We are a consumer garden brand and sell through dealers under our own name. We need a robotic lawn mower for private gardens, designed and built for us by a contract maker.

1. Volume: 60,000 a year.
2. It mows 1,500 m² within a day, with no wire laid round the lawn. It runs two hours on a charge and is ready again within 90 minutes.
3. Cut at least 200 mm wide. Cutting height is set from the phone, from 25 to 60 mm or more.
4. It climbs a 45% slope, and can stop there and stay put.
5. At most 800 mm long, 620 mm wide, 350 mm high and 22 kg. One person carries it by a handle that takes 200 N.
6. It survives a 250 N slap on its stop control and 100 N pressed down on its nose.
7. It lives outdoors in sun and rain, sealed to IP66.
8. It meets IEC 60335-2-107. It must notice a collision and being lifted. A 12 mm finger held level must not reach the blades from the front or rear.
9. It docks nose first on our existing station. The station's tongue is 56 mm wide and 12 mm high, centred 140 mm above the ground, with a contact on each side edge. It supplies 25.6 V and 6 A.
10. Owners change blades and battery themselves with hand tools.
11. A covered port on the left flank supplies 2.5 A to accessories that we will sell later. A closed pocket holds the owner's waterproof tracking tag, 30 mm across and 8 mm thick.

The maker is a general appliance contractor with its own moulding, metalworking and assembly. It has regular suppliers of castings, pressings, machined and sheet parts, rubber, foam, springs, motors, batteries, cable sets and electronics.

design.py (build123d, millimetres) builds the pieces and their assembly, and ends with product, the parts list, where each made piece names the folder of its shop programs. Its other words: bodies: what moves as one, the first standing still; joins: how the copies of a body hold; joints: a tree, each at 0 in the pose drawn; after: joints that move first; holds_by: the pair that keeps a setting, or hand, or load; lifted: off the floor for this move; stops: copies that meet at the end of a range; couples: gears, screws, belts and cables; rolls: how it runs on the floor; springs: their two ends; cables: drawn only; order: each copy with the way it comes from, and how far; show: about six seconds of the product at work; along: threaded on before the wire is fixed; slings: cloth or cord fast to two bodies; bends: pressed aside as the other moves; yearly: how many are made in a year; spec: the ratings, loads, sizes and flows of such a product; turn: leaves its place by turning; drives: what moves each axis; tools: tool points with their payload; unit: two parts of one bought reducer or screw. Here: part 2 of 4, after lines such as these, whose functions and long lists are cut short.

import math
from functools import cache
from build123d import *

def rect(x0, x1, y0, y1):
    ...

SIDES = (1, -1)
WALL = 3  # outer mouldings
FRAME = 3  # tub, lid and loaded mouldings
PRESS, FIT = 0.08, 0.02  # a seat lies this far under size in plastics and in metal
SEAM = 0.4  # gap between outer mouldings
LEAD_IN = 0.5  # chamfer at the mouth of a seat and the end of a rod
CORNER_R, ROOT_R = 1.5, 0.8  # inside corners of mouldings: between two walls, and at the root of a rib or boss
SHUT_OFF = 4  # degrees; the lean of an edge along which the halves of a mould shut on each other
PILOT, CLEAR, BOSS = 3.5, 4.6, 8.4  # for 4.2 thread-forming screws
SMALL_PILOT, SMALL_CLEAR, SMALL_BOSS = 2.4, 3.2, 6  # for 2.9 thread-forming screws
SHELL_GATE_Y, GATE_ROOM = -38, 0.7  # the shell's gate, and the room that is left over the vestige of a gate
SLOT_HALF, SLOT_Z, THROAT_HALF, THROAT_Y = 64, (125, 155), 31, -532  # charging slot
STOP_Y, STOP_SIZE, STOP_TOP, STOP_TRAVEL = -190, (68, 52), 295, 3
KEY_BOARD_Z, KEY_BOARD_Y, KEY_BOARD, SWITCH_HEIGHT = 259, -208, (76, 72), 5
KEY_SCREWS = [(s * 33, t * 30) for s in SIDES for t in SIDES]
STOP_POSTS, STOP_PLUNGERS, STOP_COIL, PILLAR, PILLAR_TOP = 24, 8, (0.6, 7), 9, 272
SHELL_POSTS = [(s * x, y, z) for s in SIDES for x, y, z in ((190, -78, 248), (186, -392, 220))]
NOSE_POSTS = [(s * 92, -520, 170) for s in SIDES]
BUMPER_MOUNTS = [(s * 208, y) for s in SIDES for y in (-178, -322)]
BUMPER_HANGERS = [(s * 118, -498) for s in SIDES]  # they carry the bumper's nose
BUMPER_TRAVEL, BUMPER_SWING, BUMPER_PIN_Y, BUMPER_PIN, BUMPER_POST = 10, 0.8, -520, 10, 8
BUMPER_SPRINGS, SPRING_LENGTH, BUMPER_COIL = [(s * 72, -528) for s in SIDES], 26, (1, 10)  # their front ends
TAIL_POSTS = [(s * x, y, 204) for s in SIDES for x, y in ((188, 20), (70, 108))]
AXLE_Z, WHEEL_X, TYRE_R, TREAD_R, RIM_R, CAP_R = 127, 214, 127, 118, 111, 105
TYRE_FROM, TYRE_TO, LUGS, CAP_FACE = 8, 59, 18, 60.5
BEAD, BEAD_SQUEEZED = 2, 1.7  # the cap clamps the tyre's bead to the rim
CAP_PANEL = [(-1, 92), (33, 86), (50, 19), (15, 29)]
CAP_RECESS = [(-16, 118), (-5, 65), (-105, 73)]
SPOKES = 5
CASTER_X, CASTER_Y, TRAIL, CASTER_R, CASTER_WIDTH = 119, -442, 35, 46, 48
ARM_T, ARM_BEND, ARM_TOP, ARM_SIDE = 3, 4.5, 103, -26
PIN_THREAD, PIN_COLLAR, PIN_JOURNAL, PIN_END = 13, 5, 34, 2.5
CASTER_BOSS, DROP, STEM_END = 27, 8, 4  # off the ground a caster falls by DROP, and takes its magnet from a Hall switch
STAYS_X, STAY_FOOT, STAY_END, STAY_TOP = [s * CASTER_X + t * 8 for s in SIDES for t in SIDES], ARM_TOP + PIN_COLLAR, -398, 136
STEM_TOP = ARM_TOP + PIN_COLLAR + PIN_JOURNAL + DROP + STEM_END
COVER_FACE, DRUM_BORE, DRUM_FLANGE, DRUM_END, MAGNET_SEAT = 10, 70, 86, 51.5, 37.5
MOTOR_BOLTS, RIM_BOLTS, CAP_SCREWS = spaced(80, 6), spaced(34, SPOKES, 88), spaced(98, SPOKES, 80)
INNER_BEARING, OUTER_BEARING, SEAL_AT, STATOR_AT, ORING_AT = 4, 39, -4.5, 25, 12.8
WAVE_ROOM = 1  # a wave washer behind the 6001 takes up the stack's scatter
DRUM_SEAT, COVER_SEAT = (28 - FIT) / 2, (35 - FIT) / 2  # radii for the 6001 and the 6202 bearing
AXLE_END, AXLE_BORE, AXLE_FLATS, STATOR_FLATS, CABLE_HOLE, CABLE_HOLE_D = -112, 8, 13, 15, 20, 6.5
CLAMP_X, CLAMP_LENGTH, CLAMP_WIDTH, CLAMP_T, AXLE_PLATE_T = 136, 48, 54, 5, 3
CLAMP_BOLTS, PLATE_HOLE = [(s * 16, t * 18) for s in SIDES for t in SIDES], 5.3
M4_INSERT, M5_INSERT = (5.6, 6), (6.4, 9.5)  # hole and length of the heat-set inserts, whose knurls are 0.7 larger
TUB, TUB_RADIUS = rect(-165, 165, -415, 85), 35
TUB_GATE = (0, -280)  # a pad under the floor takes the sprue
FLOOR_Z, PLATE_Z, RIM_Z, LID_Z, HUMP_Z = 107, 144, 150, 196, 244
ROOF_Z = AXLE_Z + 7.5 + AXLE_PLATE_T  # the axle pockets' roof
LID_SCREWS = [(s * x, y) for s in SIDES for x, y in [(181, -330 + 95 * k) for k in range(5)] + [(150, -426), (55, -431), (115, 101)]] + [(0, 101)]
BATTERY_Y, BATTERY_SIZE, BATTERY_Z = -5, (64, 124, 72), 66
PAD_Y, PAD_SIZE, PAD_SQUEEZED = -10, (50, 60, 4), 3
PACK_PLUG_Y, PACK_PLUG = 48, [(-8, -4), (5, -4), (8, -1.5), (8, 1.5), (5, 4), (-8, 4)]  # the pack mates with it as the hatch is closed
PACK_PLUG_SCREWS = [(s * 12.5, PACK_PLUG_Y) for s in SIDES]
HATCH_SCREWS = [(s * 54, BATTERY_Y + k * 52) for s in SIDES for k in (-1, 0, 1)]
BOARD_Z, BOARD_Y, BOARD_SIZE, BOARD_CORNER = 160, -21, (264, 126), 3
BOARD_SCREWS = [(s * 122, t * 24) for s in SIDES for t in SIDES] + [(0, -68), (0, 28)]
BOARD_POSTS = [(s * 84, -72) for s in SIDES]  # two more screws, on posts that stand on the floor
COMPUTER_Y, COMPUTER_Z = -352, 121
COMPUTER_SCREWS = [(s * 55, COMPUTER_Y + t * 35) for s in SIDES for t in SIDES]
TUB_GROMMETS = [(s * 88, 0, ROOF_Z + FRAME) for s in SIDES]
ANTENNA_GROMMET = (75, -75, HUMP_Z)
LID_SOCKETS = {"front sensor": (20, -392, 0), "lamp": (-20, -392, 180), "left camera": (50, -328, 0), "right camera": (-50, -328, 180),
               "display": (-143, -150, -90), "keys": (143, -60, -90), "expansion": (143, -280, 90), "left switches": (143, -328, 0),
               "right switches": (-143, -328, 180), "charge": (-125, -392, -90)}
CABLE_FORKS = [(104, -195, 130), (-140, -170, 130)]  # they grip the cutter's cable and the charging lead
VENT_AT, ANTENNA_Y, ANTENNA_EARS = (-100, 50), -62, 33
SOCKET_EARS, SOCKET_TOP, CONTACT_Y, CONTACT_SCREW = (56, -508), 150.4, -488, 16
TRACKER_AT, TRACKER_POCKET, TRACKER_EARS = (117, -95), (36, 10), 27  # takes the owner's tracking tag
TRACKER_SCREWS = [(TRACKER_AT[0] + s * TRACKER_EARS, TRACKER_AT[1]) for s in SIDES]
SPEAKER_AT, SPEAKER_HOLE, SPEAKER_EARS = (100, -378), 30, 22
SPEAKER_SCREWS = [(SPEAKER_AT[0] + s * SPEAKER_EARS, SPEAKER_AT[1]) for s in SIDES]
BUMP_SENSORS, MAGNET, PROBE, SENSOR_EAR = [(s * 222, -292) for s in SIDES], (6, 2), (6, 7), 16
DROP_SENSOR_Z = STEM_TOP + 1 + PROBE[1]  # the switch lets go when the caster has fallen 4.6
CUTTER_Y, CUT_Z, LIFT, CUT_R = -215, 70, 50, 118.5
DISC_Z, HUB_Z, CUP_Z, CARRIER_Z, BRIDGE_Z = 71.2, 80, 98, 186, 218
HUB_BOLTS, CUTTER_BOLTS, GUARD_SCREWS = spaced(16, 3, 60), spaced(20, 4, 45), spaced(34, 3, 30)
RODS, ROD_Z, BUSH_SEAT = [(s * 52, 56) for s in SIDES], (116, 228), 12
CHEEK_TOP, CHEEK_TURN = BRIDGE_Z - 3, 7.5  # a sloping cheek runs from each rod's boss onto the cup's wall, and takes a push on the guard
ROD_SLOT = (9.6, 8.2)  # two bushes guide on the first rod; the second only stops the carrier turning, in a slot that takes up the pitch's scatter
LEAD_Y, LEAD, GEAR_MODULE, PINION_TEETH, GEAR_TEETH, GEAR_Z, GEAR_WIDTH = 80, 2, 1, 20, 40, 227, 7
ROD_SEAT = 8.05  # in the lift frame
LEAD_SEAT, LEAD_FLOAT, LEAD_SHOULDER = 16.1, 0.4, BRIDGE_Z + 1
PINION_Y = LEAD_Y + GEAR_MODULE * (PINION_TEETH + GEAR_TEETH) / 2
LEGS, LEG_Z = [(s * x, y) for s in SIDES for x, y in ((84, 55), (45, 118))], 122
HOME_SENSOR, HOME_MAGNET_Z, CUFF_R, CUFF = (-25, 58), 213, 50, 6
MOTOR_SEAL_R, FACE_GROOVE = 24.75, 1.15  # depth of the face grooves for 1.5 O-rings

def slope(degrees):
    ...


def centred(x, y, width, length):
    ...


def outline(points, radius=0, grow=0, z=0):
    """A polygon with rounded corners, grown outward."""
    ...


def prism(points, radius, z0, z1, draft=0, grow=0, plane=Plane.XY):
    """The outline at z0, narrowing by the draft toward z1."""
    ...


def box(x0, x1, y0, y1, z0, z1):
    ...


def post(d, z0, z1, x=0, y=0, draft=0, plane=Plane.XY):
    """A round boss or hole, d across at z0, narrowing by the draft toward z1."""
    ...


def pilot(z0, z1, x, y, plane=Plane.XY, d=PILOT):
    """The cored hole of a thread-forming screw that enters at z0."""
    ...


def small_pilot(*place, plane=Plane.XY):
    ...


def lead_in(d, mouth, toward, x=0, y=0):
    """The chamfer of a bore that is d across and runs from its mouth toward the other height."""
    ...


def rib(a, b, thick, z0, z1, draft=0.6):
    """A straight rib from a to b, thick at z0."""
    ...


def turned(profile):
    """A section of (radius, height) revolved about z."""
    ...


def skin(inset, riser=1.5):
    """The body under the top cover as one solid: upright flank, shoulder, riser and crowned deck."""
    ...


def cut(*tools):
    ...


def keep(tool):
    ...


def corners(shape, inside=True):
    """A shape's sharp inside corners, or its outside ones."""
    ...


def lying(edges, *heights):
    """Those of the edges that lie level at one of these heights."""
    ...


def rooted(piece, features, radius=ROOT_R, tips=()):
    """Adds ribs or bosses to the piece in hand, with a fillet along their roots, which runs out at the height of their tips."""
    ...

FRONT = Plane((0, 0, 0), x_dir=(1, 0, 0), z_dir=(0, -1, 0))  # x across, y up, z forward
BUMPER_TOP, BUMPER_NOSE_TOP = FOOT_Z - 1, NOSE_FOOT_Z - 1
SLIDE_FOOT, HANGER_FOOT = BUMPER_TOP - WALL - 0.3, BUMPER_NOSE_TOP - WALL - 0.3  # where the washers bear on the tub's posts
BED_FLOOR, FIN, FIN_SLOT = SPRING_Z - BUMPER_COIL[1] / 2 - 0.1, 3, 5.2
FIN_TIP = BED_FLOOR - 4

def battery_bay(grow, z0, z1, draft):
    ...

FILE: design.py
def basin(inset):
    """The tub's body, with pockets for the axle clamps, the battery and the tracking tag."""
    with BuildPart() as form:
        extrude(Face(outline(TUB, TUB_RADIUS, -inset, RIM_Z + inset)), RIM_Z - FLOOR_Z, (0, 0, -1))
        draft(form.faces().filter_by(Plane.XY, reverse=True), Plane.XY.offset(RIM_Z + inset), -2)
        fillet(form.edges().group_by(Axis.Z)[0], CORNER_R + FRAME - inset)
        cut(*(prism(rect(s * 74, s * 200, -33, 33), 6, FLOOR_Z - 1, ROOF_Z + inset, 2, inset) for s in SIDES))
        cut(battery_bay(inset, FLOOR_Z - 1, PLATE_Z + inset, 1.5))
        cut(post(TRACKER_POCKET[0] + 2 * inset, FLOOR_Z - 1, FLOOR_Z + TRACKER_POCKET[1] + inset, *TRACKER_AT, 2))
        fillet(corners(form.part), CORNER_R + inset)
    return form.part


def towers():
    return SHELL_POSTS + NOSE_POSTS + TAIL_POSTS


def lid_ears():
    """The lid screws' places, each with its x pointing away from the wall."""
    (x0, y0), _, (x1, y1), _ = TUB
    nearest = lambda v, low, high: min(max(v, low + TUB_RADIUS), high - TUB_RADIUS)
    return [Pos(x, y) * Rot(0, 0, math.degrees(math.atan2(y - nearest(y, y0, y1), x - nearest(x, x0, x1)))) for x, y in LID_SCREWS]


def ear(z):
    return prism([(-12, -15), (8.5, -8), (8.5, 8), (-12, 15)], [0, 4, 4, 0], z, z + FRAME)


def gusset(y, thick, z0, z1):
    """From an ear at z0 to the wall at z1."""
    return Solid.make_loft([outline(rect(-19, end, y - t / 2, y + t / 2), z=z) for end, t, z in ((6, thick, z0), (-16, thick - 0.5, z1))], ruled=True)


def tray(inset):
    """A dip in the plate under the charging socket, which carries the bumper's pin."""
    plate, floor = PLATE_Z + inset, BUMPER_NOSE_TOP + 4 + inset
    with BuildPart() as dip:
        add(prism(rect(inset - 42, 42 - inset, -560, -473 - inset), 0, plate, floor, 1))
        fillet([edge for edge in dip.edges() if (edge @ 0.5).Z < plate - 1 and (edge @ 0.5).Y > -550], CORNER_R + FRAME - inset)
        add(box(-50, 50, -560, -465, plate, plate + FRAME))
        fillet(corners(dip.part), CORNER_R + inset)
        if inset < FRAME:  # its mouth leans
            keep(prism(rect(-60, 60, -529, -460), 0, RIM_Z, BUMPER_NOSE_TOP, SHUT_OFF))
    return dip.part


def make_chassis_tub():
    floor, plate = FLOOR_Z + FRAME, PLATE_Z + FRAME
    casters = [(s * CASTER_X, CASTER_Y) for s in SIDES]
    around = lambda points: [(x, y + CUTTER_Y) for x, y in points]
    clamps = [(s * CLAMP_X + x, y) for s in SIDES for x, y in CLAMP_BOLTS]
    with BuildPart() as tub:
        add(basin(0))
        # rim with the seal's groove, and the plate that carries casters, bumper and body
        add(prism(TUB, TUB_RADIUS, PLATE_Z, plate, 0, 9))
        fillet(lying(corners(tub.part), PLATE_Z), CORNER_R)
        add(prism(TUB, TUB_RADIUS, plate, RIM_Z, 0, 7).cut(prism(TUB, TUB_RADIUS, plate, RIM_Z, 0, 5)))
        ears = [prism([(s * x, y) for x, y in ((-5, -410), (-5, -480), (40, -480), (40, -530), (108, -530), (150, -462), (198, -402), (198, -370),
                                               (150, -370))], 5, PLATE_Z, plate) for s in SIDES]
        ears += [prism(rect(math.copysign(160, x), x + math.copysign(wide, x), y - 34, y + long), 6, PLATE_Z, plate)
                 for x, y in BUMPER_MOUNTS for wide, long in [(20, 54) if y < BUMP_SENSORS[0][1] else (15, 20)]]
        ears += [prism(rect(math.copysign(160, x), x + math.copysign(13, x), y - 20, y + 20) if y < 90 else rect(x - 16, x + 16, 80, y + 12), 6, PLATE_Z,
                       plate) for x, y, _ in towers() if y > -100]
        add(ears + [place * ear(PLATE_Z) for place in lid_ears()])
        add([tray(0), post(7, FIN_TIP, FLOOR_Z, *TUB_GATE, -5)])
        cut(tray(FRAME))
        rooted(tub, [post(14.4, z, plate, x, y, -1.1) for x, y, z in towers()] + [post(CASTER_BOSS, ARM_TOP + PIN_COLLAR, PLATE_Z, x, y, -1) for x, y in casters]
               + [post(BUMPER_POST, HANGER_FOOT, PLATE_Z, x, y, -0.8) for x, y in BUMPER_HANGERS], CORNER_R)
        # gussets: the shell's towers take the mower's weight when it hangs by the handle
        braces = [Solid.make_loft([outline(centred(x, y, thick, length), z=z) for thick, length, z in ((2.8, 38, plate), (1.6, 11, plate + 55))], ruled=True)
                  for x, y, _ in SHELL_POSTS]
        braces += [rib((x, CASTER_Y + 9), (x, STAY_END), 2.8, PLATE_Z, STAY_FOOT) for x in STAYS_X]
        stays = [((math.copysign(140, x), max(y + dy, -390)), (x + math.copysign(8, x), y + dy)) for x, y, _ in SHELL_POSTS for dy in (-11, 11)]
        stays += [((s * 160, y + dy), (s * 184, y + dy)) for s in SIDES for y in (-178, -322) for dy in (-30, 12)]
        braces += [rib(a, b, 2.6, PLATE_Z, FLOOR_Z + 9) for a, b in stays] + [rib((x, -410), (x, y), 2.6, PLATE_Z, PLATE_Z - 14) for x, y in BUMPER_SPRINGS]
        rooted(tub, braces, tips=[FLOOR_Z + 9, STAY_FOOT])
        add([place * gusset(0, 2.6, PLATE_Z, PLATE_Z - 24) for place in lid_ears()])
        add(post(BUMPER_PIN + 0.1, BUMPER_NOSE_TOP + 4, HANGER_FOOT - 1, 0, BUMPER_PIN_Y, 0.6).fuse(
            post(BUMPER_PIN - 0.1, HANGER_FOOT - 1, HANGER_FOOT - 2.5, 0, BUMPER_PIN_Y, 30)))
        add([post(BOSS, RIM_Z, plate, x, y, -1) for x, y in LID_SCREWS] + [post(BOSS, RIM_Z - 14, PLATE_Z, x, y, -1) for x, y in LID_SCREWS])
        for s in SIDES:  # seat of the Hall switch over each stem, between two cheeks
            x = s * (CASTER_X - SENSOR_EAR - 1)
            add(prism(centred(x, CASTER_Y, 8, 12), 1, DROP_SENSOR_Z + 2.5, plate, -0.6))
            cut(box(x - 6, x + 6, CASTER_Y - 4.1, CASTER_Y + 4.1, DROP_SENSOR_Z, DROP_SENSOR_Z + 3))
        for x, y in BUMPER_SPRINGS:  # a rib keeps each spring in its bed; the ramp of a fin slips in behind it as the bumper goes on
            end, foot = y + SPRING_LENGTH, BED_FLOOR - 0.5
            add(rib((x, y), (x, end + 2), 2.6, PLATE_Z, BUMPER_NOSE_TOP + 0.3))
            add(Solid.make_loft([outline(rect(x - t / 2, x + t / 2, end + a, end + b), z=z) for t, a, b, z in (
                (FIN, -0.35, 26, PLATE_Z), (FIN - 0.7, 0, 10, foot), (FIN - 0.8, 1.8, 8, FIN_TIP))], ruled=True))
        pad = BATTERY_Z + BATTERY_SIZE[2] + PAD_SQUEEZED  # ribs under the bay's roof bear on the battery's pad
        add([rib((x, PAD_Y - 26), (x, PAD_Y + 26), 2.2, PLATE_Z, pad) for x in range(-20, 21, 8)])
        add([post(BOSS, PLATE_Z - 11, PLATE_Z, s * SOCKET_EARS[0], SOCKET_EARS[1], -1) for s in SIDES])
        for x, y in BUMPER_MOUNTS:  # the bumper floats between a rib and the washer under a post
            add([rib((x - 14, y), (x + 14, y), 2.6, PLATE_Z, BUMPER_TOP + 0.3), post(BUMPER_POST, SLIDE_FOOT, PLATE_Z, x, y, -0.6),
                 post(BOSS, plate + 4.5, plate, x, y, -1)])
        add([post(SMALL_BOSS, PLATE_Z, PLATE_Z - 3.5, x, y + SENSOR_EAR, 1) for x, y in BUMP_SENSORS])
        add([post(SMALL_BOSS, PLATE_Z, PLATE_Z - 5, x, y, 1) for x, y in PACK_PLUG_SCREWS])
        room = basin(FRAME)
        cut(room.fillet(CORNER_R, [edge for edge in corners(room, False) if (edge @ 0.5).Z < RIM_Z]))
        # inside: cutter opening, lift seats, bosses and floor ribs
        seats = [post(13.5, CARRIER_Z - LIFT, floor, x, y, -0.7) for x, y in around(RODS)] + [post(21, LEG_Z, floor, 0, CUTTER_Y + LEAD_Y, -1)]
        seats += [post(BOSS + 1, LEG_Z, floor, x, y, -1) for x, y in around(LEGS)]
        rooted(tub, seats, CORNER_R)
        inside = [post(2 * CUFF_R, floor, floor + CUFF, 0, CUTTER_Y)] + [post(BOSS + 1, LEG_Z, floor, x, y, -1) for x, y in HATCH_SCREWS + TRACKER_SCREWS]
        inside += [post(12.8, ROOF_Z + 13.5, ROOF_Z + FRAME, x, y, -1) for x, y in clamps]
        inside += [post(BOSS, BOARD_Z, ROOF_Z + FRAME if x else plate, x, y, -0.7) for x, y in BOARD_SCREWS]
        inside += [post(BOSS, BOARD_Z, floor, x, y, -0.7) for x, y in BOARD_POSTS]
        inside += [post(SMALL_BOSS, COMPUTER_Z, floor, x, y, -1) for x, y in COMPUTER_SCREWS]
        ribs = [rib((s * 72, y), (s * 162, y), 2.2, floor, floor + 8) for s in SIDES for y in (-290, -215, -130, -60)]
        ribs += [rib((s * 72, -411), (s * 72, -130), 2.2, floor, floor + 8) for s in SIDES] + [rib((-72, -290), (72, -290), 2.2, floor, floor + 8)]
        ribs += [rib((x, TUB[0][1] + 2), (x, STAY_END), 2.6, floor, STAY_TOP) for x in STAYS_X]
        rooted(tub, ribs, tips=[floor + 8, STAY_TOP])
        for x, y, z in CABLE_FORKS:
            inside += [rib((x - 7, y), (x + 7, y), 2.4, floor, z + 5).cut(prism(centred(x, y, 4.9, 6), 0, z - 2.5, z + 5, -0.6))]
        add(inside)
        holes = [post(2 * CUFF_R - 5.6, floor + CUFF, FLOOR_Z, 0, CUTTER_Y, 1), post(LEAD_SEAT, LEG_Z - 5, LEG_Z, 0, CUTTER_Y + LEAD_Y),
                 post(13, floor, LEG_Z - 5, 0, CUTTER_Y + LEAD_Y, -1)]
        holes += [post(8 - PRESS, ROD_Z[0], CARRIER_Z, x, y) for x, y in around(RODS)] + [post(5, floor, ROD_Z[0], x, y) for x, y in around(RODS)]
        holes += [lead_in(8 - PRESS, CARRIER_Z - LIFT, floor, x, y) for x, y in around(RODS)] + [lead_in(LEAD_SEAT, LEG_Z, floor, 0, CUTTER_Y + LEAD_Y)]
        holes += [hole for x, y in BOARD_POSTS for hole in (pilot(BOARD_Z, BOARD_Z - 13, x, y), post(3.8, BOARD_Z - 16, FLOOR_Z, x, y, -0.7))]
        holes += [post(4.6, PLATE_Z, HANGER_FOOT + 0.5, 0, BUMPER_PIN_Y, 0.6)]
        holes += [small_pilot(DROP_SENSOR_Z, plate, s * (CASTER_X - SENSOR_EAR), CASTER_Y) for s in SIDES]
        holes += [pilot(LEG_Z, floor, x, y) for x, y in around(LEGS)] + [pilot(FLOOR_Z, LEG_Z - 2.5, x, y) for x, y in HATCH_SCREWS + TRACKER_SCREWS]
        holes += [post(M5_INSERT[0], ROOF_Z, ROOF_Z + 11, x, y) for x, y in clamps]
        holes += [pilot(BOARD_Z, BOARD_Z - (20 if x else 12.5), x, y) for x, y in BOARD_SCREWS]
        holes += [small_pilot(COMPUTER_Z, floor, x, y) for x, y in COMPUTER_SCREWS] + [post(12, z, z - FRAME, x, y) for x, y, z in TUB_GROMMETS]
        holes += [pilot(RIM_Z, RIM_Z - 12, x, y) for x, y in LID_SCREWS] + [pilot(plate, PLATE_Z - 9, s * SOCKET_EARS[0], SOCKET_EARS[1]) for s in SIDES]
        holes += [pilot(SLIDE_FOOT, plate + 2.5, x, y) for x, y in BUMPER_MOUNTS] + [post(PROBE[0] + 0.3, PLATE_Z, plate, x, y) for x, y in BUMP_SENSORS]
        holes += [hole for x, y in BUMPER_HANGERS for hole in (pilot(HANGER_FOOT, HANGER_FOOT + 13, x, y), post(3.8, HANGER_FOOT + 15.5, plate, x, y, -0.8))]
        holes += [prism([(x, y + PACK_PLUG_Y) for x, y in PACK_PLUG], 0, PLATE_Z, plate, 0, 0.3)] + [small_pilot(plate, PLATE_Z - 5, x, y)
                for x, y in PACK_PLUG_SCREWS]
        holes += [small_pilot(plate, PLATE_Z - 4, x, y + SENSOR_EAR) for x, y in BUMP_SENSORS]
        holes += [post(9.6, z - FRAME, PLATE_Z, x, y, -1.1) for x, y, z in towers()] + [post(CLEAR, z, z - FRAME, x, y) for x, y, z in towers()]
        seat = ARM_TOP + PIN_COLLAR
        for x, y in casters:  # seats of two 608 bearings
            holes += [lead_in(22 - PRESS, seat, plate, x, y), post(22 - PRESS, seat, seat + 7, x, y), post(19.2, seat + 7, seat + PIN_JOURNAL - 7, x, y, -0.8),
                      post(22 - PRESS, seat + PIN_JOURNAL - 7, seat + PIN_JOURNAL, x, y), post(22.4, seat + PIN_JOURNAL, plate, x, y, -3)]
        cut(*holes)
    return tub.part


def make_lid_seal():
    with BuildPart() as seal:  # a wedge of 40 Shore A, 4 high in a groove 3 deep: 1.2 N a mm, or 115 N on an ear
        add(prism(TUB, TUB_RADIUS, PLATE_Z + FRAME, RIM_Z + 1, 24, 4.8))
        cut(prism(TUB, TUB_RADIUS, PLATE_Z + FRAME, RIM_Z + 1, -24, 0.2))
    return seal.part


def lid_form(inset):
    with BuildPart() as form:
        add(prism(TUB, TUB_RADIUS, RIM_Z - inset, LID_Z - inset, 3, -inset))
        add(prism(rect(-124, 124, -300, -10), 25, LID_Z - 10, HUMP_Z - inset, 5, -inset))
        fillet(lying(corners(form.part, False), LID_Z - inset, HUMP_Z - inset), CORNER_R + FRAME - inset)
        fillet(corners(form.part), CORNER_R + inset)
    return form.part

def make_chassis_lid():
    with BuildPart() as lid:
        add(lid_form(0))
        add(prism(TUB, TUB_RADIUS, RIM_Z, RIM_Z + FRAME, 0, 9.5))
        fillet(corners(lid.part), CORNER_R)
        add(prism(TUB, TUB_RADIUS, RIM_Z, RIM_Z - 2, 0, 9.5).cut(prism(TUB, TUB_RADIUS, RIM_Z, RIM_Z - 2, -20, 7.3)))  # finds the tub's rim
        add([place * shape for place in lid_ears() for shape in (ear(RIM_Z), *(gusset(s * 6.8, 2.2, RIM_Z + FRAME, RIM_Z + 27) for s in SIDES))])
        cut(lid_form(FRAME))
        add([post(SMALL_BOSS, HUMP_Z - 11, HUMP_Z - 1, s * ANTENNA_EARS, ANTENNA_Y, -1) for s in SIDES])
        add([post(SMALL_BOSS, LID_Z - 11, LID_Z - 1, x, y, -1) for x, y in SPEAKER_SCREWS])
        for y in (LEAD_Y, PINION_Y):  # keepers that stop the lift's gears from climbing off their shafts
            keeper = GEAR_Z + GEAR_WIDTH + 0.8
            add(post(9, keeper, HUMP_Z - 1, 0, CUTTER_Y + y, -1).cut(post(5.8, keeper, HUMP_Z - FRAME, 0, CUTTER_Y + y, 1)))
        add([rib((-163, y), (163, y), 2, LID_Z - 1, LID_Z - 10).intersect(lid_form(1.5))[0] for y in (-350, 20)])
        cut(*(post(CLEAR, RIM_Z, RIM_Z + FRAME, x, y) for x, y in LID_SCREWS), post(12, HUMP_Z, HUMP_Z - FRAME, *ANTENNA_GROMMET[:2]))
        cut(*(post(12.2, LID_Z, LID_Z - FRAME, x, y) for x, y, *_ in (VENT_AT, *LID_SOCKETS.values())))
        cut(*(small_pilot(HUMP_Z, HUMP_Z - 9, s * ANTENNA_EARS, ANTENNA_Y) for s in SIDES), post(SPEAKER_HOLE, LID_Z, LID_Z - FRAME, *SPEAKER_AT))
        cut(*(small_pilot(LID_Z, LID_Z - 9, x, y) for x, y in SPEAKER_SCREWS))
    return lid.part


def make_tracker_cover():
    with BuildPart() as cover:
        add(prism(centred(0, 0, 2 * TRACKER_EARS + 14, TRACKER_POCKET[0] + 8), 12, 0, -2.5, 2))
        add(turned([(TRACKER_POCKET[0] / 2 - r, z) for r, z in ((2.3, 0), (0.4, 0), (0.6, 3), (2.1, 3))]))  # locates it in the pocket
        cut(*(post(CLEAR, 0, -2.5, s * TRACKER_EARS) for s in SIDES))
    return cover.part


GASKET_T, GASKET_GAP = 3, 2  # closed-cell foam: 130 N squeeze it all round
HATCH_Z = FLOOR_Z - GASKET_GAP


def make_battery_hatch():
    width, length, _ = BATTERY_SIZE
    flange = centred(0, BATTERY_Y, 124, length + 26)
    with BuildPart() as hatch:
        add(battery_bay(FRAME, HATCH_Z, BATTERY_Z - FRAME, 1.5))
        add(prism(flange, 8, HATCH_Z - FRAME, HATCH_Z))
        add([rib((s * (width / 2 + 6), y + dy), (x + s * 7, y + dy), 2.2, HATCH_Z - FRAME, HATCH_Z - FRAME - 9)
             for x, y in HATCH_SCREWS for s in [math.copysign(1, x)] for dy in (-7, 7)])  # they carry each screw's pull to the box
        add([post(9, HATCH_Z, FLOOR_Z, x, y) for x, y in HATCH_SCREWS])  # they limit the gasket's squeeze
        cut(battery_bay(0, HATCH_Z, BATTERY_Z, 1.5))
        stays = [((s * (width / 2 + 0.2), BATTERY_Y + y), (s * (width / 2 + 5.5), BATTERY_Y + y)) for s in SIDES for y in (-40, 0, 40)]
        stays += [((x, BATTERY_Y + s * (length / 2 + 0.2)), (x, BATTERY_Y + s * (length / 2 + 5.5))) for s in SIDES for x in (-20, 20)]
        add([rib(a, b, 2.2, BATTERY_Z, BATTERY_Z + 26) for a, b in stays])
        cut(*(post(CLEAR, HATCH_Z - FRAME, FLOOR_Z, x, y) for x, y in HATCH_SCREWS))
    return hatch.part


GASKET_INSIDE, GASKET_WIDTH = (BATTERY_SIZE[0] + 12, BATTERY_SIZE[1] + 12), 6


def make_hatch_gasket():
    with BuildPart() as gasket:
        with BuildSketch():
            RectangleRounded(*(v + 2 * GASKET_WIDTH for v in GASKET_INSIDE), 6 + GASKET_WIDTH)
            RectangleRounded(*GASKET_INSIDE, 6, mode=Mode.SUBTRACT)
        extrude(amount=GASKET_T)
    return gasket.part


def make_battery_pad():
    with BuildPart() as pad:
        with BuildSketch():
            RectangleRounded(*PAD_SIZE[:2], 5)
        extrude(amount=PAD_SIZE[2])
    return pad.part


def socket_form(inset):
    """The funnel that takes the dock's tongue; inset counts from its outside."""
    mouth, throat, wall = rect(-SLOT_HALF, SLOT_HALF, *SLOT_Z), rect(-THROAT_HALF, THROAT_HALF, SLOT_Z[0] + 5, SLOT_Z[1] - 5), 2.4 - inset
    rows = [(mouth, 9, 0.5, 568), (mouth, 9, 0, 548 - 0.6 * wall), (throat, 3, 0, -THROAT_Y - 0.6 * wall), (throat, 3, -0.7, 500 - wall)]
    return Solid.make_loft([FRONT * outline(points, r, grow + wall, z) for points, r, grow, z in rows], ruled=True)


CONTACT_Z, CONTACT_T, CONTACT_WIDTH, CONTACT_BEND = sum(SLOT_Z) / 2, 0.5, 8, 1
CONTACT_LEGS = [(15, 90), (12, 13), (17, -56), (7, 0)]  # each flat, and the bend after it; free until the dock's tongue, 56 wide, bends it 5 with 3 N
RELIEF_X, RELIEF_Y, RELIEF_HEIGHT = (28, 39), (-495, -529.5), 14  # a contact's tip swings out through this slot in the throat's wall


def contact_relief(side):
    (x0, x1), (back, front), half = RELIEF_X, RELIEF_Y, RELIEF_HEIGHT / 2
    return prism(rect(side * x0, side * x1, CONTACT_Z - half, CONTACT_Z + half), 0, -back, -front, SHUT_OFF, plane=FRONT)


def make_charging_socket():
    (x, y), seat = SOCKET_EARS, PLATE_Z + FRAME
    with BuildPart() as socket:
        add(socket_form(0))
        add([prism(rect(s * 30, s * (x + 7.6), seat, SOCKET_TOP + 0.4), 0, 548, 497.6, 0.65, plane=FRONT) for s in SIDES])
        add([box(s * x + dx - 0.6, s * x + dx + 0.6, -547, y + 6, seat, seat + 1) for s in SIDES for dx in (-3.6, 3.6)])  # the ears stand on these
        add(prism(centred(0, CONTACT_Z, 2 * CONTACT_SCREW, 2.8), 0, 499, -CONTACT_Y, 1, plane=FRONT))
        add([post(SMALL_BOSS, -CONTACT_Y, 499, s * CONTACT_SCREW, CONTACT_Z, -0.6, FRONT) for s in SIDES])
        fillet([edge for edge in corners(socket.part) if abs((edge @ 0.5).Y + 497.6) < 0.01 and abs((edge @ 0.5).X) < 20], ROOT_R)
        room = socket_form(2.4)
        cut(room.fillet(1.2, room.faces().sort_by(Axis.Y)[-1].edges()))
        keep(skin(WALL + SEAM))
        cut(*(prism([(s * x - 2.3, y - 2.3), (s * x + 2.3, y - 2.3), (s * x + 2.6, -490), (s * x - 2.6, -490)], 2.2, PLATE_Z, SOCKET_TOP + 1) for s in SIDES))
        cut(*(prism(rect(s * 21, s * 29, CONTACT_Z - 4.6, CONTACT_Z + 4.6), 0, 495, 502, plane=FRONT) for s in SIDES))
        cut(*(contact_relief(s) for s in SIDES))
        cut(*(prism(rect(s * 37, s * 60, CONTACT_Z - 2.5, CONTACT_Z + 2.5), 0, 528, 552, plane=FRONT) for s in SIDES))  # drains in the cheeks
        cut(*(small_pilot(-CONTACT_Y, 498.5, s * CONTACT_SCREW, CONTACT_Z, plane=FRONT) for s in SIDES))
    return socket.part


CONTACT_HOLE = 5


def make_charging_contact():
    """Its foot lies on z = 0 along x, with the screw at the origin."""
    with BuildPart() as contact:
        with BuildSketch(Plane.XZ):
            at, heading = Vector(-CONTACT_HOLE, CONTACT_T / 2), 0
            with BuildLine() as centre:
                for length, bend in CONTACT_LEGS:
                    way = Vector(1, 0).rotate(Axis.Z, heading)
                    at = Line(at, at + way * length) @ 1
                    if bend:
                        at, heading = JernArc(at, way, CONTACT_BEND + CONTACT_T / 2, -bend) @ 1, heading - bend
            trace(centre.line, line_width=CONTACT_T)
        extrude(amount=CONTACT_WIDTH / 2, both=True)
        cut(post(SMALL_CLEAR, -1, 1))
    return contact.part


SINK_LENGTH, SINK_HOLES = 56, 36
SINK_PROFILE = [(-41, 0), (41, 0), (41, 3)] + [p for x in range(28, -29, -7) for p in ((x + 1, 3), (x + 0.7, 22), (x - 0.7, 22), (x - 1, 3))] + [(-41, 3)]


def make_heat_sink():
    with BuildPart() as sink:
        with BuildSketch(Plane.XZ):
            Polygon(*SINK_PROFILE, align=None)
        extrude(amount=SINK_LENGTH / 2, both=True)
        with Locations(*[(s * SINK_HOLES, 0, 3) for s in SIDES]):
            Hole(1.7)
    return sink.part


def board(size, holes, d):
    with BuildPart() as plate:
        with BuildSketch():
            RectangleRounded(*size, BOARD_CORNER)
            with Locations(*holes):
                Circle(d / 2, mode=Mode.SUBTRACT)
        extrude(amount=1.6)
    return plate.part


def make_main_board():
    return board(BOARD_SIZE, [(x, y - BOARD_Y) for x, y in BOARD_SCREWS + BOARD_POSTS], 4.5)


def make_key_board():
    with BuildPart() as plate:
        add(board(KEY_BOARD, KEY_SCREWS, SMALL_CLEAR))
        cut(*(post(PILLAR + 1, 0, 1.6, s * STOP_POSTS, STOP_Y - KEY_BOARD_Y) for s in SIDES))
    return plate.part


# ---- Drive wheel ----

def revolved(profile):
    """Adds a section of (radius, height), turned about z, to the piece in hand."""
    with BuildSketch(Plane.XZ) as section:
        Polygon(*profile, align=None)
    revolve(section.sketch, Axis.Z)


RIM_FACE, RIM_KEYS, TYRE_STRETCH = DRUM_END + FRAME, 9, 2.3  # the tyre is moulded 2% under the rim


def make_tyre():
    with BuildPart() as tyre:
        revolved([(RIM_R + 0.4 - TYRE_STRETCH, TYRE_FROM), (TREAD_R - 1, TYRE_FROM), (TREAD_R, 32), (TREAD_R - 1, TYRE_TO - 1), (TREAD_R - 2, TYRE_TO),
                  (CAP_R + 0.5, TYRE_TO), (CAP_R + 0.5, RIM_FACE + BEAD), (CAP_R - 3, RIM_FACE + BEAD), (CAP_R - 3, RIM_FACE),
                  (RIM_R - 0.4 - TYRE_STRETCH, RIM_FACE)])
        row = lambda z0, z1, r: Solid.make_loft([outline([(TREAD_R - 3, -11), (TREAD_R + 2.5, -4.2), (tip, -2), (tip, 2), (TREAD_R + 2.5, 4.2),
                                                          (TREAD_R - 3, 11)], 0, 0, z) for z, tip in ((z0, r), (32, TYRE_R - 0.02), (z1, r))], ruled=True)
        with PolarLocations(0, LUGS, 10):
            add(row(26, TYRE_TO - 0.5, TYRE_R - 1.5))
        with PolarLocations(0, LUGS):
            add(row(TYRE_FROM, 34, TYRE_R - 1.5))
        with PolarLocations(0, RIM_KEYS):  # grooves for the rim's keys
            cut(prism(rect(RIM_R - 4, RIM_R + 2.4, -1.6, 1.6), 0, TYRE_FROM, RIM_FACE, 0.6))
    return tyre.part


def make_wheel_rim():
    with BuildPart() as rim:
        revolved([(15, DRUM_END), (RIM_R - 3.2, DRUM_END), (RIM_R - 2.4, TYRE_FROM - 2.4), (RIM_R + 4, TYRE_FROM - 2.4), (RIM_R + 4, TYRE_FROM),
                  (RIM_R + 0.4, TYRE_FROM), (RIM_R - 0.4, RIM_FACE), (15, RIM_FACE)])
        fillet(corners(rim.part), CORNER_R)
        with PolarLocations(0, RIM_KEYS):
            add(prism(rect(RIM_R - 1.5, RIM_R + 2.3, -1.5, 1.5), 0, TYRE_FROM, RIM_FACE, 0.6))
        stay = prism(rect(76, RIM_R - 1.5, -1.2, 1.2), 0, DRUM_END, 28, 0.6)  # ribs round the drum
        rooted(rim, [place * stay for place in PolarLocations(0, 2 * SPOKES, 26)], tips=[28])
        rooted(rim, [post(11.5, DRUM_END, 47.5, x, y, 1) for x, y in CAP_SCREWS])
        cut(*(post(6.5, 50, RIM_FACE, x, y, -1) for x, y in CAP_SCREWS), *(post(SMALL_CLEAR, 47, 50, x, y) for x, y in CAP_SCREWS),
            *(post(5.5, 50, 56, x, y) for x, y in RIM_BOLTS))
    return rim.part


def make_wheel_cap():
    back, foot = CAP_FACE - WALL + 0.1, RIM_FACE + BEAD_SQUEEZED
    with BuildPart() as cap:
        revolved([(0, CAP_FACE), (CAP_R - 2, CAP_FACE), (CAP_R - 0.2, CAP_FACE - 1.5), (CAP_R, foot + 1.8), (CAP_R, foot), (CAP_R - 2.2, foot),
                  (CAP_R - 2.4, back), (0, back)])
        with PolarLocations(0, SPOKES):
            add(prism(CAP_PANEL, 4, RIM_FACE, back, -2, 1.2))
            cut(prism(CAP_PANEL, 4, CAP_FACE, RIM_FACE, 8))
            cut(prism(CAP_RECESS, [0, 5, 0], CAP_FACE, CAP_FACE - 1.3, 60))
        add([post(SMALL_BOSS, 50, back, x, y, -1) for x, y in CAP_SCREWS])
        cut(*(small_pilot(50, back + 0.5, x, y) for x, y in CAP_SCREWS))
    return cap.part


RIM_THREAD, RIM_DRILLED = 8.5, 10


def make_rotor_drum():
    inside = DRUM_END - 3.5
    with BuildPart() as drum:
        revolved([(0, inside), (11, inside), (11.1, OUTER_BEARING + 8), (DRUM_SEAT, OUTER_BEARING + 8), (DRUM_SEAT, OUTER_BEARING + 0.5),
                  (14.5, OUTER_BEARING), (17.5, OUTER_BEARING), (18, inside),
                  (DRUM_BORE - 2, inside), (DRUM_BORE - 1.4, MAGNET_SEAT), (DRUM_BORE, MAGNET_SEAT), (DRUM_BORE, COVER_FACE + 1),
                  (DRUM_BORE + 0.5, COVER_FACE), (DRUM_FLANGE, COVER_FACE),
                  (DRUM_FLANGE - 0.2, COVER_FACE + 4), (DRUM_BORE + 4, COVER_FACE + 4), (DRUM_BORE + 3, DRUM_END - 1.5), (DRUM_BORE + 1.5, DRUM_END),
                  (14.9, DRUM_END), (14.7, DRUM_END + 2.5), (0, DRUM_END + 2.5)])
        add([post(10, COVER_FACE + 4, COVER_FACE + 9, x, y, 3) for x, y in MOTOR_BOLTS] + [post(11, inside, DRUM_END - 13, x, y, 3) for x, y in RIM_BOLTS])
        with PolarLocations(0, SPOKES, 52):
            add(prism(rect(16.5, DRUM_BORE - 1, -1.5, 1.5), 0, inside, inside - 4.5, 4))
        cut(*(post(4, COVER_FACE, COVER_FACE + 9, x, y) for x, y in MOTOR_BOLTS))
        with Locations(*[(x, y, DRUM_END) for x, y in RIM_BOLTS]):  # blind, so that no water follows the threads in
            cut(turned([(0, 0), (2.5, 0), (2.5, -RIM_THREAD), (2.1, -RIM_THREAD), (2.1, -RIM_DRILLED), (0, -RIM_DRILLED - 2.1 * slope(31))]))
    return drum.part


SPIGOT_END, ORING_GROOVE = 15.5, (2.65, 1.6)


def make_motor_cover():
    back, spigot, (width, depth) = COVER_FACE - 4, DRUM_BORE - 0.03, ORING_GROOVE
    with BuildPart() as cover:
        revolved([(8.7, SEAL_AT), (8.5, SEAL_AT - 2.5), (16.5, SEAL_AT - 2.5), (17, 0.5), (21.5, 0.5), (21.8, back), (56.5, back), (56.8, 0), (59.8, 0),
                  (60, back), (DRUM_FLANGE - 0.2, back), (DRUM_FLANGE, COVER_FACE),
                  (spigot, COVER_FACE), (spigot, ORING_AT - width / 2), (spigot - depth, ORING_AT - width / 2), (spigot - depth, ORING_AT + width / 2),
                  (spigot, ORING_AT + width / 2),
                  (spigot, SPIGOT_END - 0.5), (spigot - 0.5, SPIGOT_END), (65.5, SPIGOT_END), (65, back + 3), (21.8, back + 3), (21.3, INNER_BEARING + 11),
                  (18, INNER_BEARING + 11), (COVER_SEAT, INNER_BEARING + 10.5),
                  (COVER_SEAT, INNER_BEARING), (13.5, INNER_BEARING), (13, INNER_BEARING - 1), (13, SEAL_AT)])
        with PolarLocations(0, 12, 15):
            add(prism(rect(20, 58, -1.4, 1.4), 0, back, 1.5, 4))
        cut(*(post(4.5, back, COVER_FACE, x, y, -2) for x, y in MOTOR_BOLTS))
    return cover.part


# The outer rings turn and are pressed; the inner rings stand still and slide on seats g6
AXLE_SHOULDER = OUTER_BEARING - WAVE_ROOM
AXLE_PROFILE = [(6.9, AXLE_END), (7.495, AXLE_END + 1.6), (7.495, INNER_BEARING + 11), (9.75, INNER_BEARING + 11), (9.75, STATOR_AT), (8.51, STATOR_AT),
                (8.51, AXLE_SHOULDER - 0.3), (8.21, AXLE_SHOULDER), (5.995, AXLE_SHOULDER), (5.995, OUTER_BEARING + 7.5), (5.495, OUTER_BEARING + 8)]
FLATS_AT = (CLAMP_X - WHEEL_X - CLAMP_LENGTH / 2 - 0.1, CLAMP_X - WHEEL_X + CLAMP_LENGTH / 2 + 0.1)


def make_wheel_axle():
    with BuildPart() as axle:
        revolved([(AXLE_BORE / 2, AXLE_END), *AXLE_PROFILE, (AXLE_BORE / 2, OUTER_BEARING + 8)])
        cut(*(box(s * AXLE_FLATS / 2, s * 10, -10, 10, *FLATS_AT) for s in SIDES))
        cut(*(box(s * STATOR_FLATS / 2, s * 10, -10, 10, STATOR_AT, OUTER_BEARING) for s in SIDES))
        cut(post(CABLE_HOLE_D, 0, -12, 0, CABLE_HOLE, plane=FRONT))
    return axle.part


CLAMP_CHANNEL, CLAMP_DEPTH = AXLE_FLATS + 0.06, 14.9  # shallower than the axle, so that the bolts squeeze it against the plate


def make_axle_plate():
    with BuildPart() as plate:
        with BuildSketch():
            RectangleRounded(CLAMP_LENGTH, CLAMP_WIDTH, 5)
            with Locations(*CLAMP_BOLTS):
                Circle(PLATE_HOLE / 2, mode=Mode.SUBTRACT)
        extrude(amount=AXLE_PLATE_T)
    return plate.part


def make_axle_clamp():
    """Its face lies on z = 0, with the axle along x."""
    with BuildPart() as clamp:
        add(prism(centred(0, 0, CLAMP_LENGTH, CLAMP_WIDTH), 5, 0, -CLAMP_T, 2))
        add(prism(centred(0, 0, CLAMP_LENGTH - 0.4, 23), 0, -CLAMP_T, -19.5, 2))
        add([prism(centred(0, 0, 4, 44), 0, -CLAMP_T, -13, 3)])
        cut(box(-30, 30, -CLAMP_CHANNEL / 2, CLAMP_CHANNEL / 2, 0, -CLAMP_DEPTH))
        cut(*(post(5.5, -CLAMP_T, 0, x, y, -2) for x, y in CLAMP_BOLTS))
    return clamp.part


# ---- Caster ----

ARM_TOP_END, ARM_FOOT, ARM_EDGES = 14, 13, (-14, 22)


def make_caster_arm():
    """The swivel's axis is z; the wheel trails toward +y."""
    inner = ARM_SIDE + ARM_BEND
    knee = ARM_TOP - ARM_T - ARM_BEND
    with BuildPart() as arm:
        with BuildSketch(Plane.XZ.offset(-ARM_EDGES[0])):
            with Locations((inner, knee)):
                Circle(ARM_BEND + ARM_T)
                Circle(ARM_BEND, mode=Mode.SUBTRACT)
                Rectangle(20, 20, align=(Align.MAX, Align.MIN), mode=Mode.INTERSECT)
        extrude(amount=ARM_EDGES[0] - ARM_EDGES[1])
        add(prism(*arm_top(), ARM_TOP - ARM_T, ARM_TOP))
        add(prism(*arm_side(), ARM_SIDE - ARM_T, ARM_SIDE, plane=Plane.YZ))
        cut(post(8.2, 95, 110), post(8.2, -35, -20, TRAIL, CASTER_R, plane=Plane.YZ))
    return arm.part


def arm_top():
    root = ARM_SIDE + ARM_BEND
    return [(root, ARM_EDGES[0]), (ARM_TOP_END, ARM_EDGES[0]), (ARM_TOP_END, 12), (root + 9, ARM_EDGES[1]), (root, ARM_EDGES[1])], [0, 10, 10, 10, 0]


def arm_side():
    root, low = ARM_TOP - ARM_T - ARM_BEND, CASTER_R - ARM_FOOT
    points = [(ARM_EDGES[0], root), (ARM_EDGES[0], root - 14), (TRAIL - 8, low), (TRAIL + 26, low + 4), (ARM_EDGES[1], root - 8), (ARM_EDGES[1], root)]
    return points, [0, 10, 12, 10, 10, 0]


PIN_D, STEM_D, PIN_GROOVE, PIN_SOCKET = 7.99, 7.95, (7.6, 0.9), (4, 3)


def pin_profile(d, groove, end):
    """An M8 thread under z = 0, a collar, and a journal for two 608 bearings with a circlip's groove."""
    r, bottom, (_, width) = d / 2, PIN_GROOVE[0] / 2, PIN_GROOVE
    return [(0, -PIN_THREAD), (3.2, -PIN_THREAD), (4, -PIN_THREAD + 0.8), (4, -1.25), (3.6, -1.25), (3.6, 0), (6, 0), (6, PIN_COLLAR), (r, PIN_COLLAR),
            (r, groove), (bottom, groove), (bottom, groove + width), (r, groove + width), (r, end - 0.5), (r - 0.5, end)]


def make_caster_pin():
    """The wheel's axle."""
    groove = PIN_COLLAR + PIN_JOURNAL
    with BuildPart() as pin:
        revolved([*pin_profile(PIN_D, groove, groove + PIN_END), (0, groove + PIN_END)])
        with BuildSketch(Plane.XY.offset(groove + PIN_END)):  # a key holds it while the lock nut is tightened
            RegularPolygon(PIN_SOCKET[0] / 2, 6, major_radius=False)
        extrude(amount=-PIN_SOCKET[1], mode=Mode.SUBTRACT)
    return pin.part


def make_caster_stem():
    """It slides in its bearings: on the ground the collar carries the mower, off the ground it hangs by its circlip. A magnet sits in its end."""
    end, seat = STEM_TOP - ARM_TOP, MAGNET[0] / 2 + 0.05
    with BuildPart() as stem:
        revolved([*pin_profile(STEM_D, end - STEM_END, end), (seat, end), (seat, end - MAGNET[1]), (0, end - MAGNET[1])])
        with BuildSketch(Plane.XY.offset(end - MAGNET[1])):
            RegularPolygon(PIN_SOCKET[0] / 2, 6, major_radius=False)
        extrude(amount=-PIN_SOCKET[1], mode=Mode.SUBTRACT)
    return stem.part


CASTER_SEAT, CASTER_RIM, CASTER_FACE = ARM_SIDE + PIN_COLLAR, 33, 19
CASTER_LIP = CASTER_FACE + 2  # the cap's barb snaps under the tyre's lip
CASTER_EDGE, RIM_BARB, RIM_BARB_LAND, RIM_BARB_LENGTH = -21.5, 1.5, 0.4, 1.8  # a barb at the hub's inner edge locks in a groove of the tyre
HUB_GATE_X = CASTER_RIM + 0.5


def rim_barb(radius):
    """The barb's section on a rim or in a bore, from its square face to the foot of its ramp."""
    return [(radius + RIM_BARB, CASTER_EDGE), (radius + RIM_BARB, CASTER_EDGE + RIM_BARB_LAND), (radius, CASTER_EDGE + RIM_BARB_LENGTH)]


def make_caster_hub():
    near, far, edge, seat = CASTER_SEAT, CASTER_SEAT + PIN_JOURNAL, CASTER_EDGE, (22 - PRESS) / 2
    with BuildPart() as hub:
        revolved([(seat, near + LEAD_IN), (seat + LEAD_IN, near), (13.4, near), (13.7, -2), (CASTER_RIM - 2.8, -2), (CASTER_RIM - 2.3, edge),
                  *rim_barb(CASTER_RIM + 0.4), (CASTER_RIM - 0.3, CASTER_FACE), (CASTER_RIM - 2.5, CASTER_FACE), (CASTER_RIM - 2.8, 1), (13.7, 1),
                  (13.4, CASTER_FACE), (11.7, CASTER_FACE), (11.5, far), (seat, far - LEAD_IN), (seat, far - 7), (9.9, far - 7), (9.6, near + 7),
                  (seat, near + 7)])
        with PolarLocations(0, 6):
            add([prism(rect(12.8, CASTER_RIM - 1.6, -1, 1), 0, z0, z1, 0.8) for z0, z1 in ((1, 14), (-2, -17))])
        cut(box(HUB_GATE_X, 36, -11, 11, edge, edge + RIM_BARB_LENGTH))  # a flat on the barb for the gate
    return hub.part


def make_caster_tyre():
    half, bore = CASTER_WIDTH / 2, CASTER_RIM - 0.8  # stretched over the hub
    with BuildPart() as tyre:
        with BuildSketch(Plane.XZ):
            with BuildLine():
                Spline((CASTER_RIM + 3, -half), (CASTER_R - 3, 7 - half), (CASTER_R, 0), tangents=((1, 0.15), (0, 1)))
                Spline((CASTER_R, 0), (CASTER_R - 3, half - 7), (CASTER_RIM + 3, half), tangents=((0, 1), (-1, 0.15)))
                Polyline((CASTER_RIM + 3, half), (25, half), (24.5, CASTER_LIP), (25.6, CASTER_LIP), (25.7, CASTER_FACE), (bore - 0.3, CASTER_FACE),
                         *rim_barb(bore + 0.4)[::-1], (bore + 0.4, CASTER_EDGE), (bore + 0.5, -half), (CASTER_RIM + 3, -half))
            make_face()
        revolve(axis=Axis.Z)
        with PolarLocations(0, 30, 6):
            cut(box(CASTER_R - 2, CASTER_R + 1, -0.8, 0.8, -half, half))
    return tyre.part


CAP_GATE_X = 25.3 - GATE_ROOM


def make_caster_cap():
    face = CASTER_WIDTH / 2 - 1
    with BuildPart() as cap:
        revolved([(0, face), (14, face), (14.5, face - 0.8), (15.5, face - 0.8), (16, face), (23, face), (24, face - 1),
                  (24, CASTER_LIP - 0.1), (25.3, CASTER_LIP - 0.1), (25.3, CASTER_FACE + 0.7), (24.6, CASTER_FACE),
                  (22.2, CASTER_FACE), (22, face - 2.2), (13.1, face - 2.2), (13, CASTER_FACE),
                  (11.55, CASTER_FACE), (11.4, CASTER_FACE - 4), (11, CASTER_FACE - 4.6), (9.6, CASTER_FACE - 4.6), (9.4, face - 2.2), (0, face - 2.2)])
        cut(box(CAP_GATE_X, 26, -7, 7, CASTER_FACE, CASTER_LIP))  # a flat on the barb for the gate
    return cap.part


# ---- Cutter and lift ----

def make_cutter_carrier():
    top = CARRIER_Z + FRAME
    with BuildPart() as carrier:
        revolved([(13, CUP_Z), (43, CUP_Z), (44.3, CARRIER_Z), (CUFF_R - 2.6, CARRIER_Z), (CUFF_R - 2.3, CARRIER_Z - CUFF), (CUFF_R, CARRIER_Z - CUFF),
                  (CUFF_R, CARRIER_Z), (58, CARRIER_Z), (58, top), (41.3, top), (40, CUP_Z + FRAME), (13, CUP_Z + FRAME)])
        add(prism([(-54, 10), (54, 10), (66, 64), (16, LEAD_Y + 13), (-16, LEAD_Y + 13), (-66, 64)], 10, CARRIER_Z, top).cut(post(90, 180, 195)))
        fillet(lying(corners(carrier.part), CUP_Z + FRAME), CORNER_R)
        fillet(lying(corners(carrier.part, False), CUP_Z).sort_by(SortBy.LENGTH)[-1], CORNER_R + FRAME)
        fillet(lying(corners(carrier.part), CARRIER_Z).sort_by(SortBy.RADIUS)[:2], 1.2)  # inside the cuff; outside it the bellows seats
        rooted(carrier, [post(17, BRIDGE_Z, top, x, y, -0.8) for x, y in RODS] + [post(10, HOME_MAGNET_Z, top, *HOME_SENSOR, -0.8)], 1.2)
        cheek = Solid.make_loft([outline(rect(-t / 2, t / 2, -reach, -7), z=z) for t, reach, z in ((2.8, 60, top), (2.2, 23, CHEEK_TOP))], ruled=True)
        rooted(carrier, [Pos(x, y) * Rot(0, 0, -math.copysign(CHEEK_TURN, x)) * cheek for x, y in RODS]
               + [rib((x * 0.87, y + 3), (x * 0.26, LEAD_Y - 8), 2.4, top, top + 10) for x, y in RODS], tips=[top + 10, CHEEK_TOP])
        rooted(carrier, [prism(centred(0, LEAD_Y, 23, 15), 6, CARRIER_Z, CARRIER_Z - 6, 1)])
        add([post(BOSS, CUP_Z + 14, CUP_Z + FRAME, x, y, -1) for x, y in GUARD_SCREWS])
        holes = [post(10.4, top, CARRIER_Z - 6, 0, LEAD_Y, -0.8)] + [small_pilot(top, CARRIER_Z - 6, s * 8, LEAD_Y) for s in SIDES]
        holes += [post(4.5, CUP_Z, CUP_Z + FRAME, x, y) for x, y in CUTTER_BOLTS] + [pilot(CUP_Z, CUP_Z + 11.5, x, y) for x, y in GUARD_SCREWS]
        holes += [post(MAGNET[0] + 0.1, HOME_MAGNET_Z - MAGNET[1], BRIDGE_Z, *HOME_SENSOR), post(5, HOME_MAGNET_Z - 4.5, CARRIER_Z, *HOME_SENSOR, -0.8)]
        holes += [turned(rect(MOTOR_SEAL_R - 1.05, MOTOR_SEAL_R + 1.05, CUP_Z + FRAME - FACE_GROOVE, CUP_Z + FRAME))]
        holes += [post(BUSH_SEAT, CARRIER_Z, BRIDGE_Z, *RODS[0])]  # reamed, for two bushes
        holes += [lead_in(BUSH_SEAT, *ends, *RODS[0]) for ends in ((CARRIER_Z, BRIDGE_Z), (BRIDGE_Z, CARRIER_Z))]
        slot = centred(*RODS[1], *ROD_SLOT)
        holes += [prism(slot, 4, CARRIER_Z, top + 3), prism(slot, 4, CARRIER_Z, CARRIER_Z + LEAD_IN, 45, LEAD_IN), post(11, top + 3, BRIDGE_Z, *RODS[1], -0.8)]
        cut(*holes)
    return carrier.part


def make_lift_frame():
    top, plan = BRIDGE_Z + FRAME, [(-102, 42), (102, 42), (98, 72), (56, 132), (-56, 132), (-98, 72)]
    slot = centred(*RODS[1], ROD_SLOT[0], ROD_SEAT)  # the first rod locates the frame; the second only stops it turning
    with BuildPart() as frame:
        add(prism(plan, 8, BRIDGE_Z, top + 6, 1))
        cut(prism(plan, 8, top, top + 6, -1, -2.6))
        fillet(corners(frame.part), CORNER_R)
        rooted(frame, [post(14.6, LEG_Z, BRIDGE_Z, x, y, -0.9) for x, y in LEGS] + [post(21, GEAR_Z - 1, top, 0, LEAD_Y, -1)], CORNER_R)
        rooted(frame, [post(13.5, ROD_Z[1] + 2.5, top, *RODS[0], -1), prism(slot, 4, ROD_Z[1] + 2.5, top, -1, 2.7)], CORNER_R)
        add(post(SMALL_BOSS, BRIDGE_Z, BRIDGE_Z - 3.5, HOME_SENSOR[0] + SENSOR_EAR, HOME_SENSOR[1], 1))
        holes = [post(9.6, LEG_Z + FRAME, top, x, y, -0.9) for x, y in LEGS] + [post(CLEAR, LEG_Z, LEG_Z + FRAME, x, y) for x, y in LEGS]
        holes += [post(ROD_SEAT, BRIDGE_Z, ROD_Z[1] + 0.2, *RODS[0]), lead_in(ROD_SEAT, BRIDGE_Z, top, *RODS[0])]
        holes += [prism(slot, 4, BRIDGE_Z, ROD_Z[1] + 0.2), prism(slot, 4, BRIDGE_Z, BRIDGE_Z + LEAD_IN, 45, LEAD_IN)]
        holes += [post(16 - PRESS, BRIDGE_Z, LEAD_SHOULDER + LEAD_FLOAT + 5, 0, LEAD_Y), lead_in(16 - PRESS, BRIDGE_Z, top, 0, LEAD_Y)]
        holes += [post(13, BRIDGE_Z, GEAR_Z, 0, LEAD_Y), post(7.2, BRIDGE_Z, top, 0, PINION_Y)]
        holes += [post(3.4, BRIDGE_Z, top, s * 8.5, PINION_Y) for s in SIDES] + [post(PROBE[0] + 0.3, BRIDGE_Z, top, *HOME_SENSOR)]
        cut(*holes, small_pilot(top, BRIDGE_Z - 4, HOME_SENSOR[0] + SENSOR_EAR, HOME_SENSOR[1]))
    return frame.part


def make_guide_rod():
    with BuildPart() as rod:
        Cylinder(4, ROD_Z[1] - ROD_Z[0], align=(Align.CENTER, Align.CENTER, Align.MIN))
        chamfer(rod.edges().filter_by(GeomType.CIRCLE), LEAD_IN)
    return rod.part


def flatted(d, flat, z0, z1):
    """A shaft or bore with one flat, which faces +x."""
    return post(d, z0, z1).cut(box(d / 2 - flat, d, -d, d, z0, z1))

def spur_gear(teeth, turn):
    """Involute teeth of 20 degrees, thinned by 0.1 for backlash."""
    pitch = GEAR_MODULE * teeth / 2
    base, root, tip = pitch * math.cos(math.radians(20)), pitch - 1.25 * GEAR_MODULE, pitch + GEAR_MODULE
    involute = lambda r: math.tan(a := math.acos(base / max(r, base))) - a
    half = lambda r: (math.pi * GEAR_MODULE / 2 - 0.1) / (2 * pitch) + involute(pitch) - involute(r)
    at = lambda r, a: (r * math.cos(a), r * math.sin(a))
    radii = [root + (tip - root) * k / 4 for k in range(5)]
    with BuildSketch() as face:
        with BuildLine():
            for k in range(teeth):
                a = math.radians(turn + 360 * k / teeth)
                flanks = [Spline(*[at(r, a + s * half(r)) for r in radii]) for s in (-1, 1)]
                Line(flanks[0] @ 1, flanks[1] @ 1)
                Line(flanks[1] @ 0, at(root, a + 2 * math.pi / teeth - half(root)))
        make_face()
    return face.sketch


def make_lift_gear():
    with BuildPart() as gear:
        extrude(spur_gear(GEAR_TEETH, 90), GEAR_WIDTH, dir=(0, 0, 1))
        collar = LEAD_SHOULDER + 5 + 2 * LEAD_FLOAT - GEAR_Z  # it shuts the upper bearing's inner ring in
        add(post(8.4, 0, collar, 0, 0, 3).cut(post(5.1, 0, collar, 0, 0, -2)))
        cut(turned([(5.2, 2.8), (16.4, 2.8), (16.6, GEAR_WIDTH), (5, GEAR_WIDTH)]), flatted(5 - PRESS, 0.5, 0, GEAR_WIDTH))
    return gear.part


def make_lift_pinion():
    with BuildPart() as pinion:
        extrude(spur_gear(PINION_TEETH, -90 + 180 / PINION_TEETH), GEAR_WIDTH, dir=(0, 0, 1))
        cut(turned([(4.3, 2.8), (6.4, 2.8), (6.6, GEAR_WIDTH), (4.1, GEAR_WIDTH)]), flatted(4 - PRESS, 0.5, 0, GEAR_WIDTH))
    return pinion.part


BELLOWS_WALL, FOLDS, FOLD_R, CUFF_STRETCH = 2, 3, 61, 1.05


def bellows_line():
    low, high = FLOOR_Z + FRAME, CARRIER_Z
    step = (high - low - 2 * CUFF - 2) / (2 * FOLDS)
    return [(CUFF_R, low)] + [(FOLD_R if k % 2 else CUFF_R, low + CUFF + 1 + k * step) for k in range(2 * FOLDS + 1)] + [(CUFF_R, high)]


def make_bellows():
    line = bellows_line()
    with BuildPart() as bellows:
        revolved([(r - CUFF_STRETCH * (k < 2 or k > 2 * FOLDS), z) for k, (r, z) in enumerate(line)] + [(r + BELLOWS_WALL, z) for r, z in line[::-1]])
    return bellows.part


GUARD_R, GUARD_FOOT, COMB_HALF, COMB_PITCH, TOOTH = 123.5, CUT_Z - 4, 96, 12, (3.2, 8)
VALANCE, GUARD_RIBS, GUARD_RIB = 12, 24, 7.5  # a band that ties the teeth's roots, and the roof's ribs, keep a pushed comb off the blades


def make_blade_guard():
    """A skirt at each side and a comb at each end: grass comes in upright, clippings leave at the rear, and a 12 finger doesn't pass."""
    top, (thick, deep) = CUP_Z - FRAME, TOOTH
    with BuildPart() as guard:
        revolved([(GUARD_R - 0.3, top), (GUARD_R, GUARD_FOOT), (GUARD_R + 2.5, GUARD_FOOT), (GUARD_R + 2.8, top)])
        cut(prism(centred(0, 0, 2 * COMB_HALF, 300), 0, top - VALANCE, GUARD_FOOT, -0.6))
        revolved(rect(26, GUARD_R + deep + 0.5, top, CUP_Z))
        for x in range(-COMB_HALF, COMB_HALF + 1, COMB_PITCH):
            y = math.sqrt(GUARD_R ** 2 - max(abs(x) - thick / 2, 0) ** 2) - 0.3
            add([rib((x, s * y), (x, s * (y + deep)), thick, top, GUARD_FOOT) for s in SIDES])
        with PolarLocations(0, GUARD_RIBS, 180 / GUARD_RIBS):
            add(prism(rect(47, GUARD_R + 4, -1.1, 1.1), 0, CUP_Z, CUP_Z + GUARD_RIB, 1))
        add(turned([(43.3, CUP_Z), (47.5, CUP_Z), (47.2, CUP_Z + 5), (43.9, CUP_Z + 5)]))  # centres it on the carrier
        cut(*(post(CLEAR, top, CUP_Z, x, y) for x, y in GUARD_SCREWS))
    return guard.part


HUB_PROFILE = [(6.5, HUB_Z - 3), (7, HUB_Z - 2.5), (7, HUB_Z), (21.5, HUB_Z), (22, HUB_Z + 0.5), (22, HUB_Z + 5.5), (21.5, HUB_Z + 6), (10, HUB_Z + 6),
               (10, HUB_Z + 14.5), (9.5, HUB_Z + 15)]
SET_SCREW_Z = HUB_Z + 10.5


def make_disc_hub():
    with BuildPart() as hub:
        revolved([(4, HUB_Z - 3), *HUB_PROFILE, (4, HUB_Z + 15)])
        with Locations(*[(x, y, HUB_Z + 6) for x, y in HUB_BOLTS]):
            Hole(2)
        cut(post(4, 0, 11, 0, SET_SCREW_Z, plane=Plane.YZ))
    return hub.part


SKID_GATE_R = 9.5
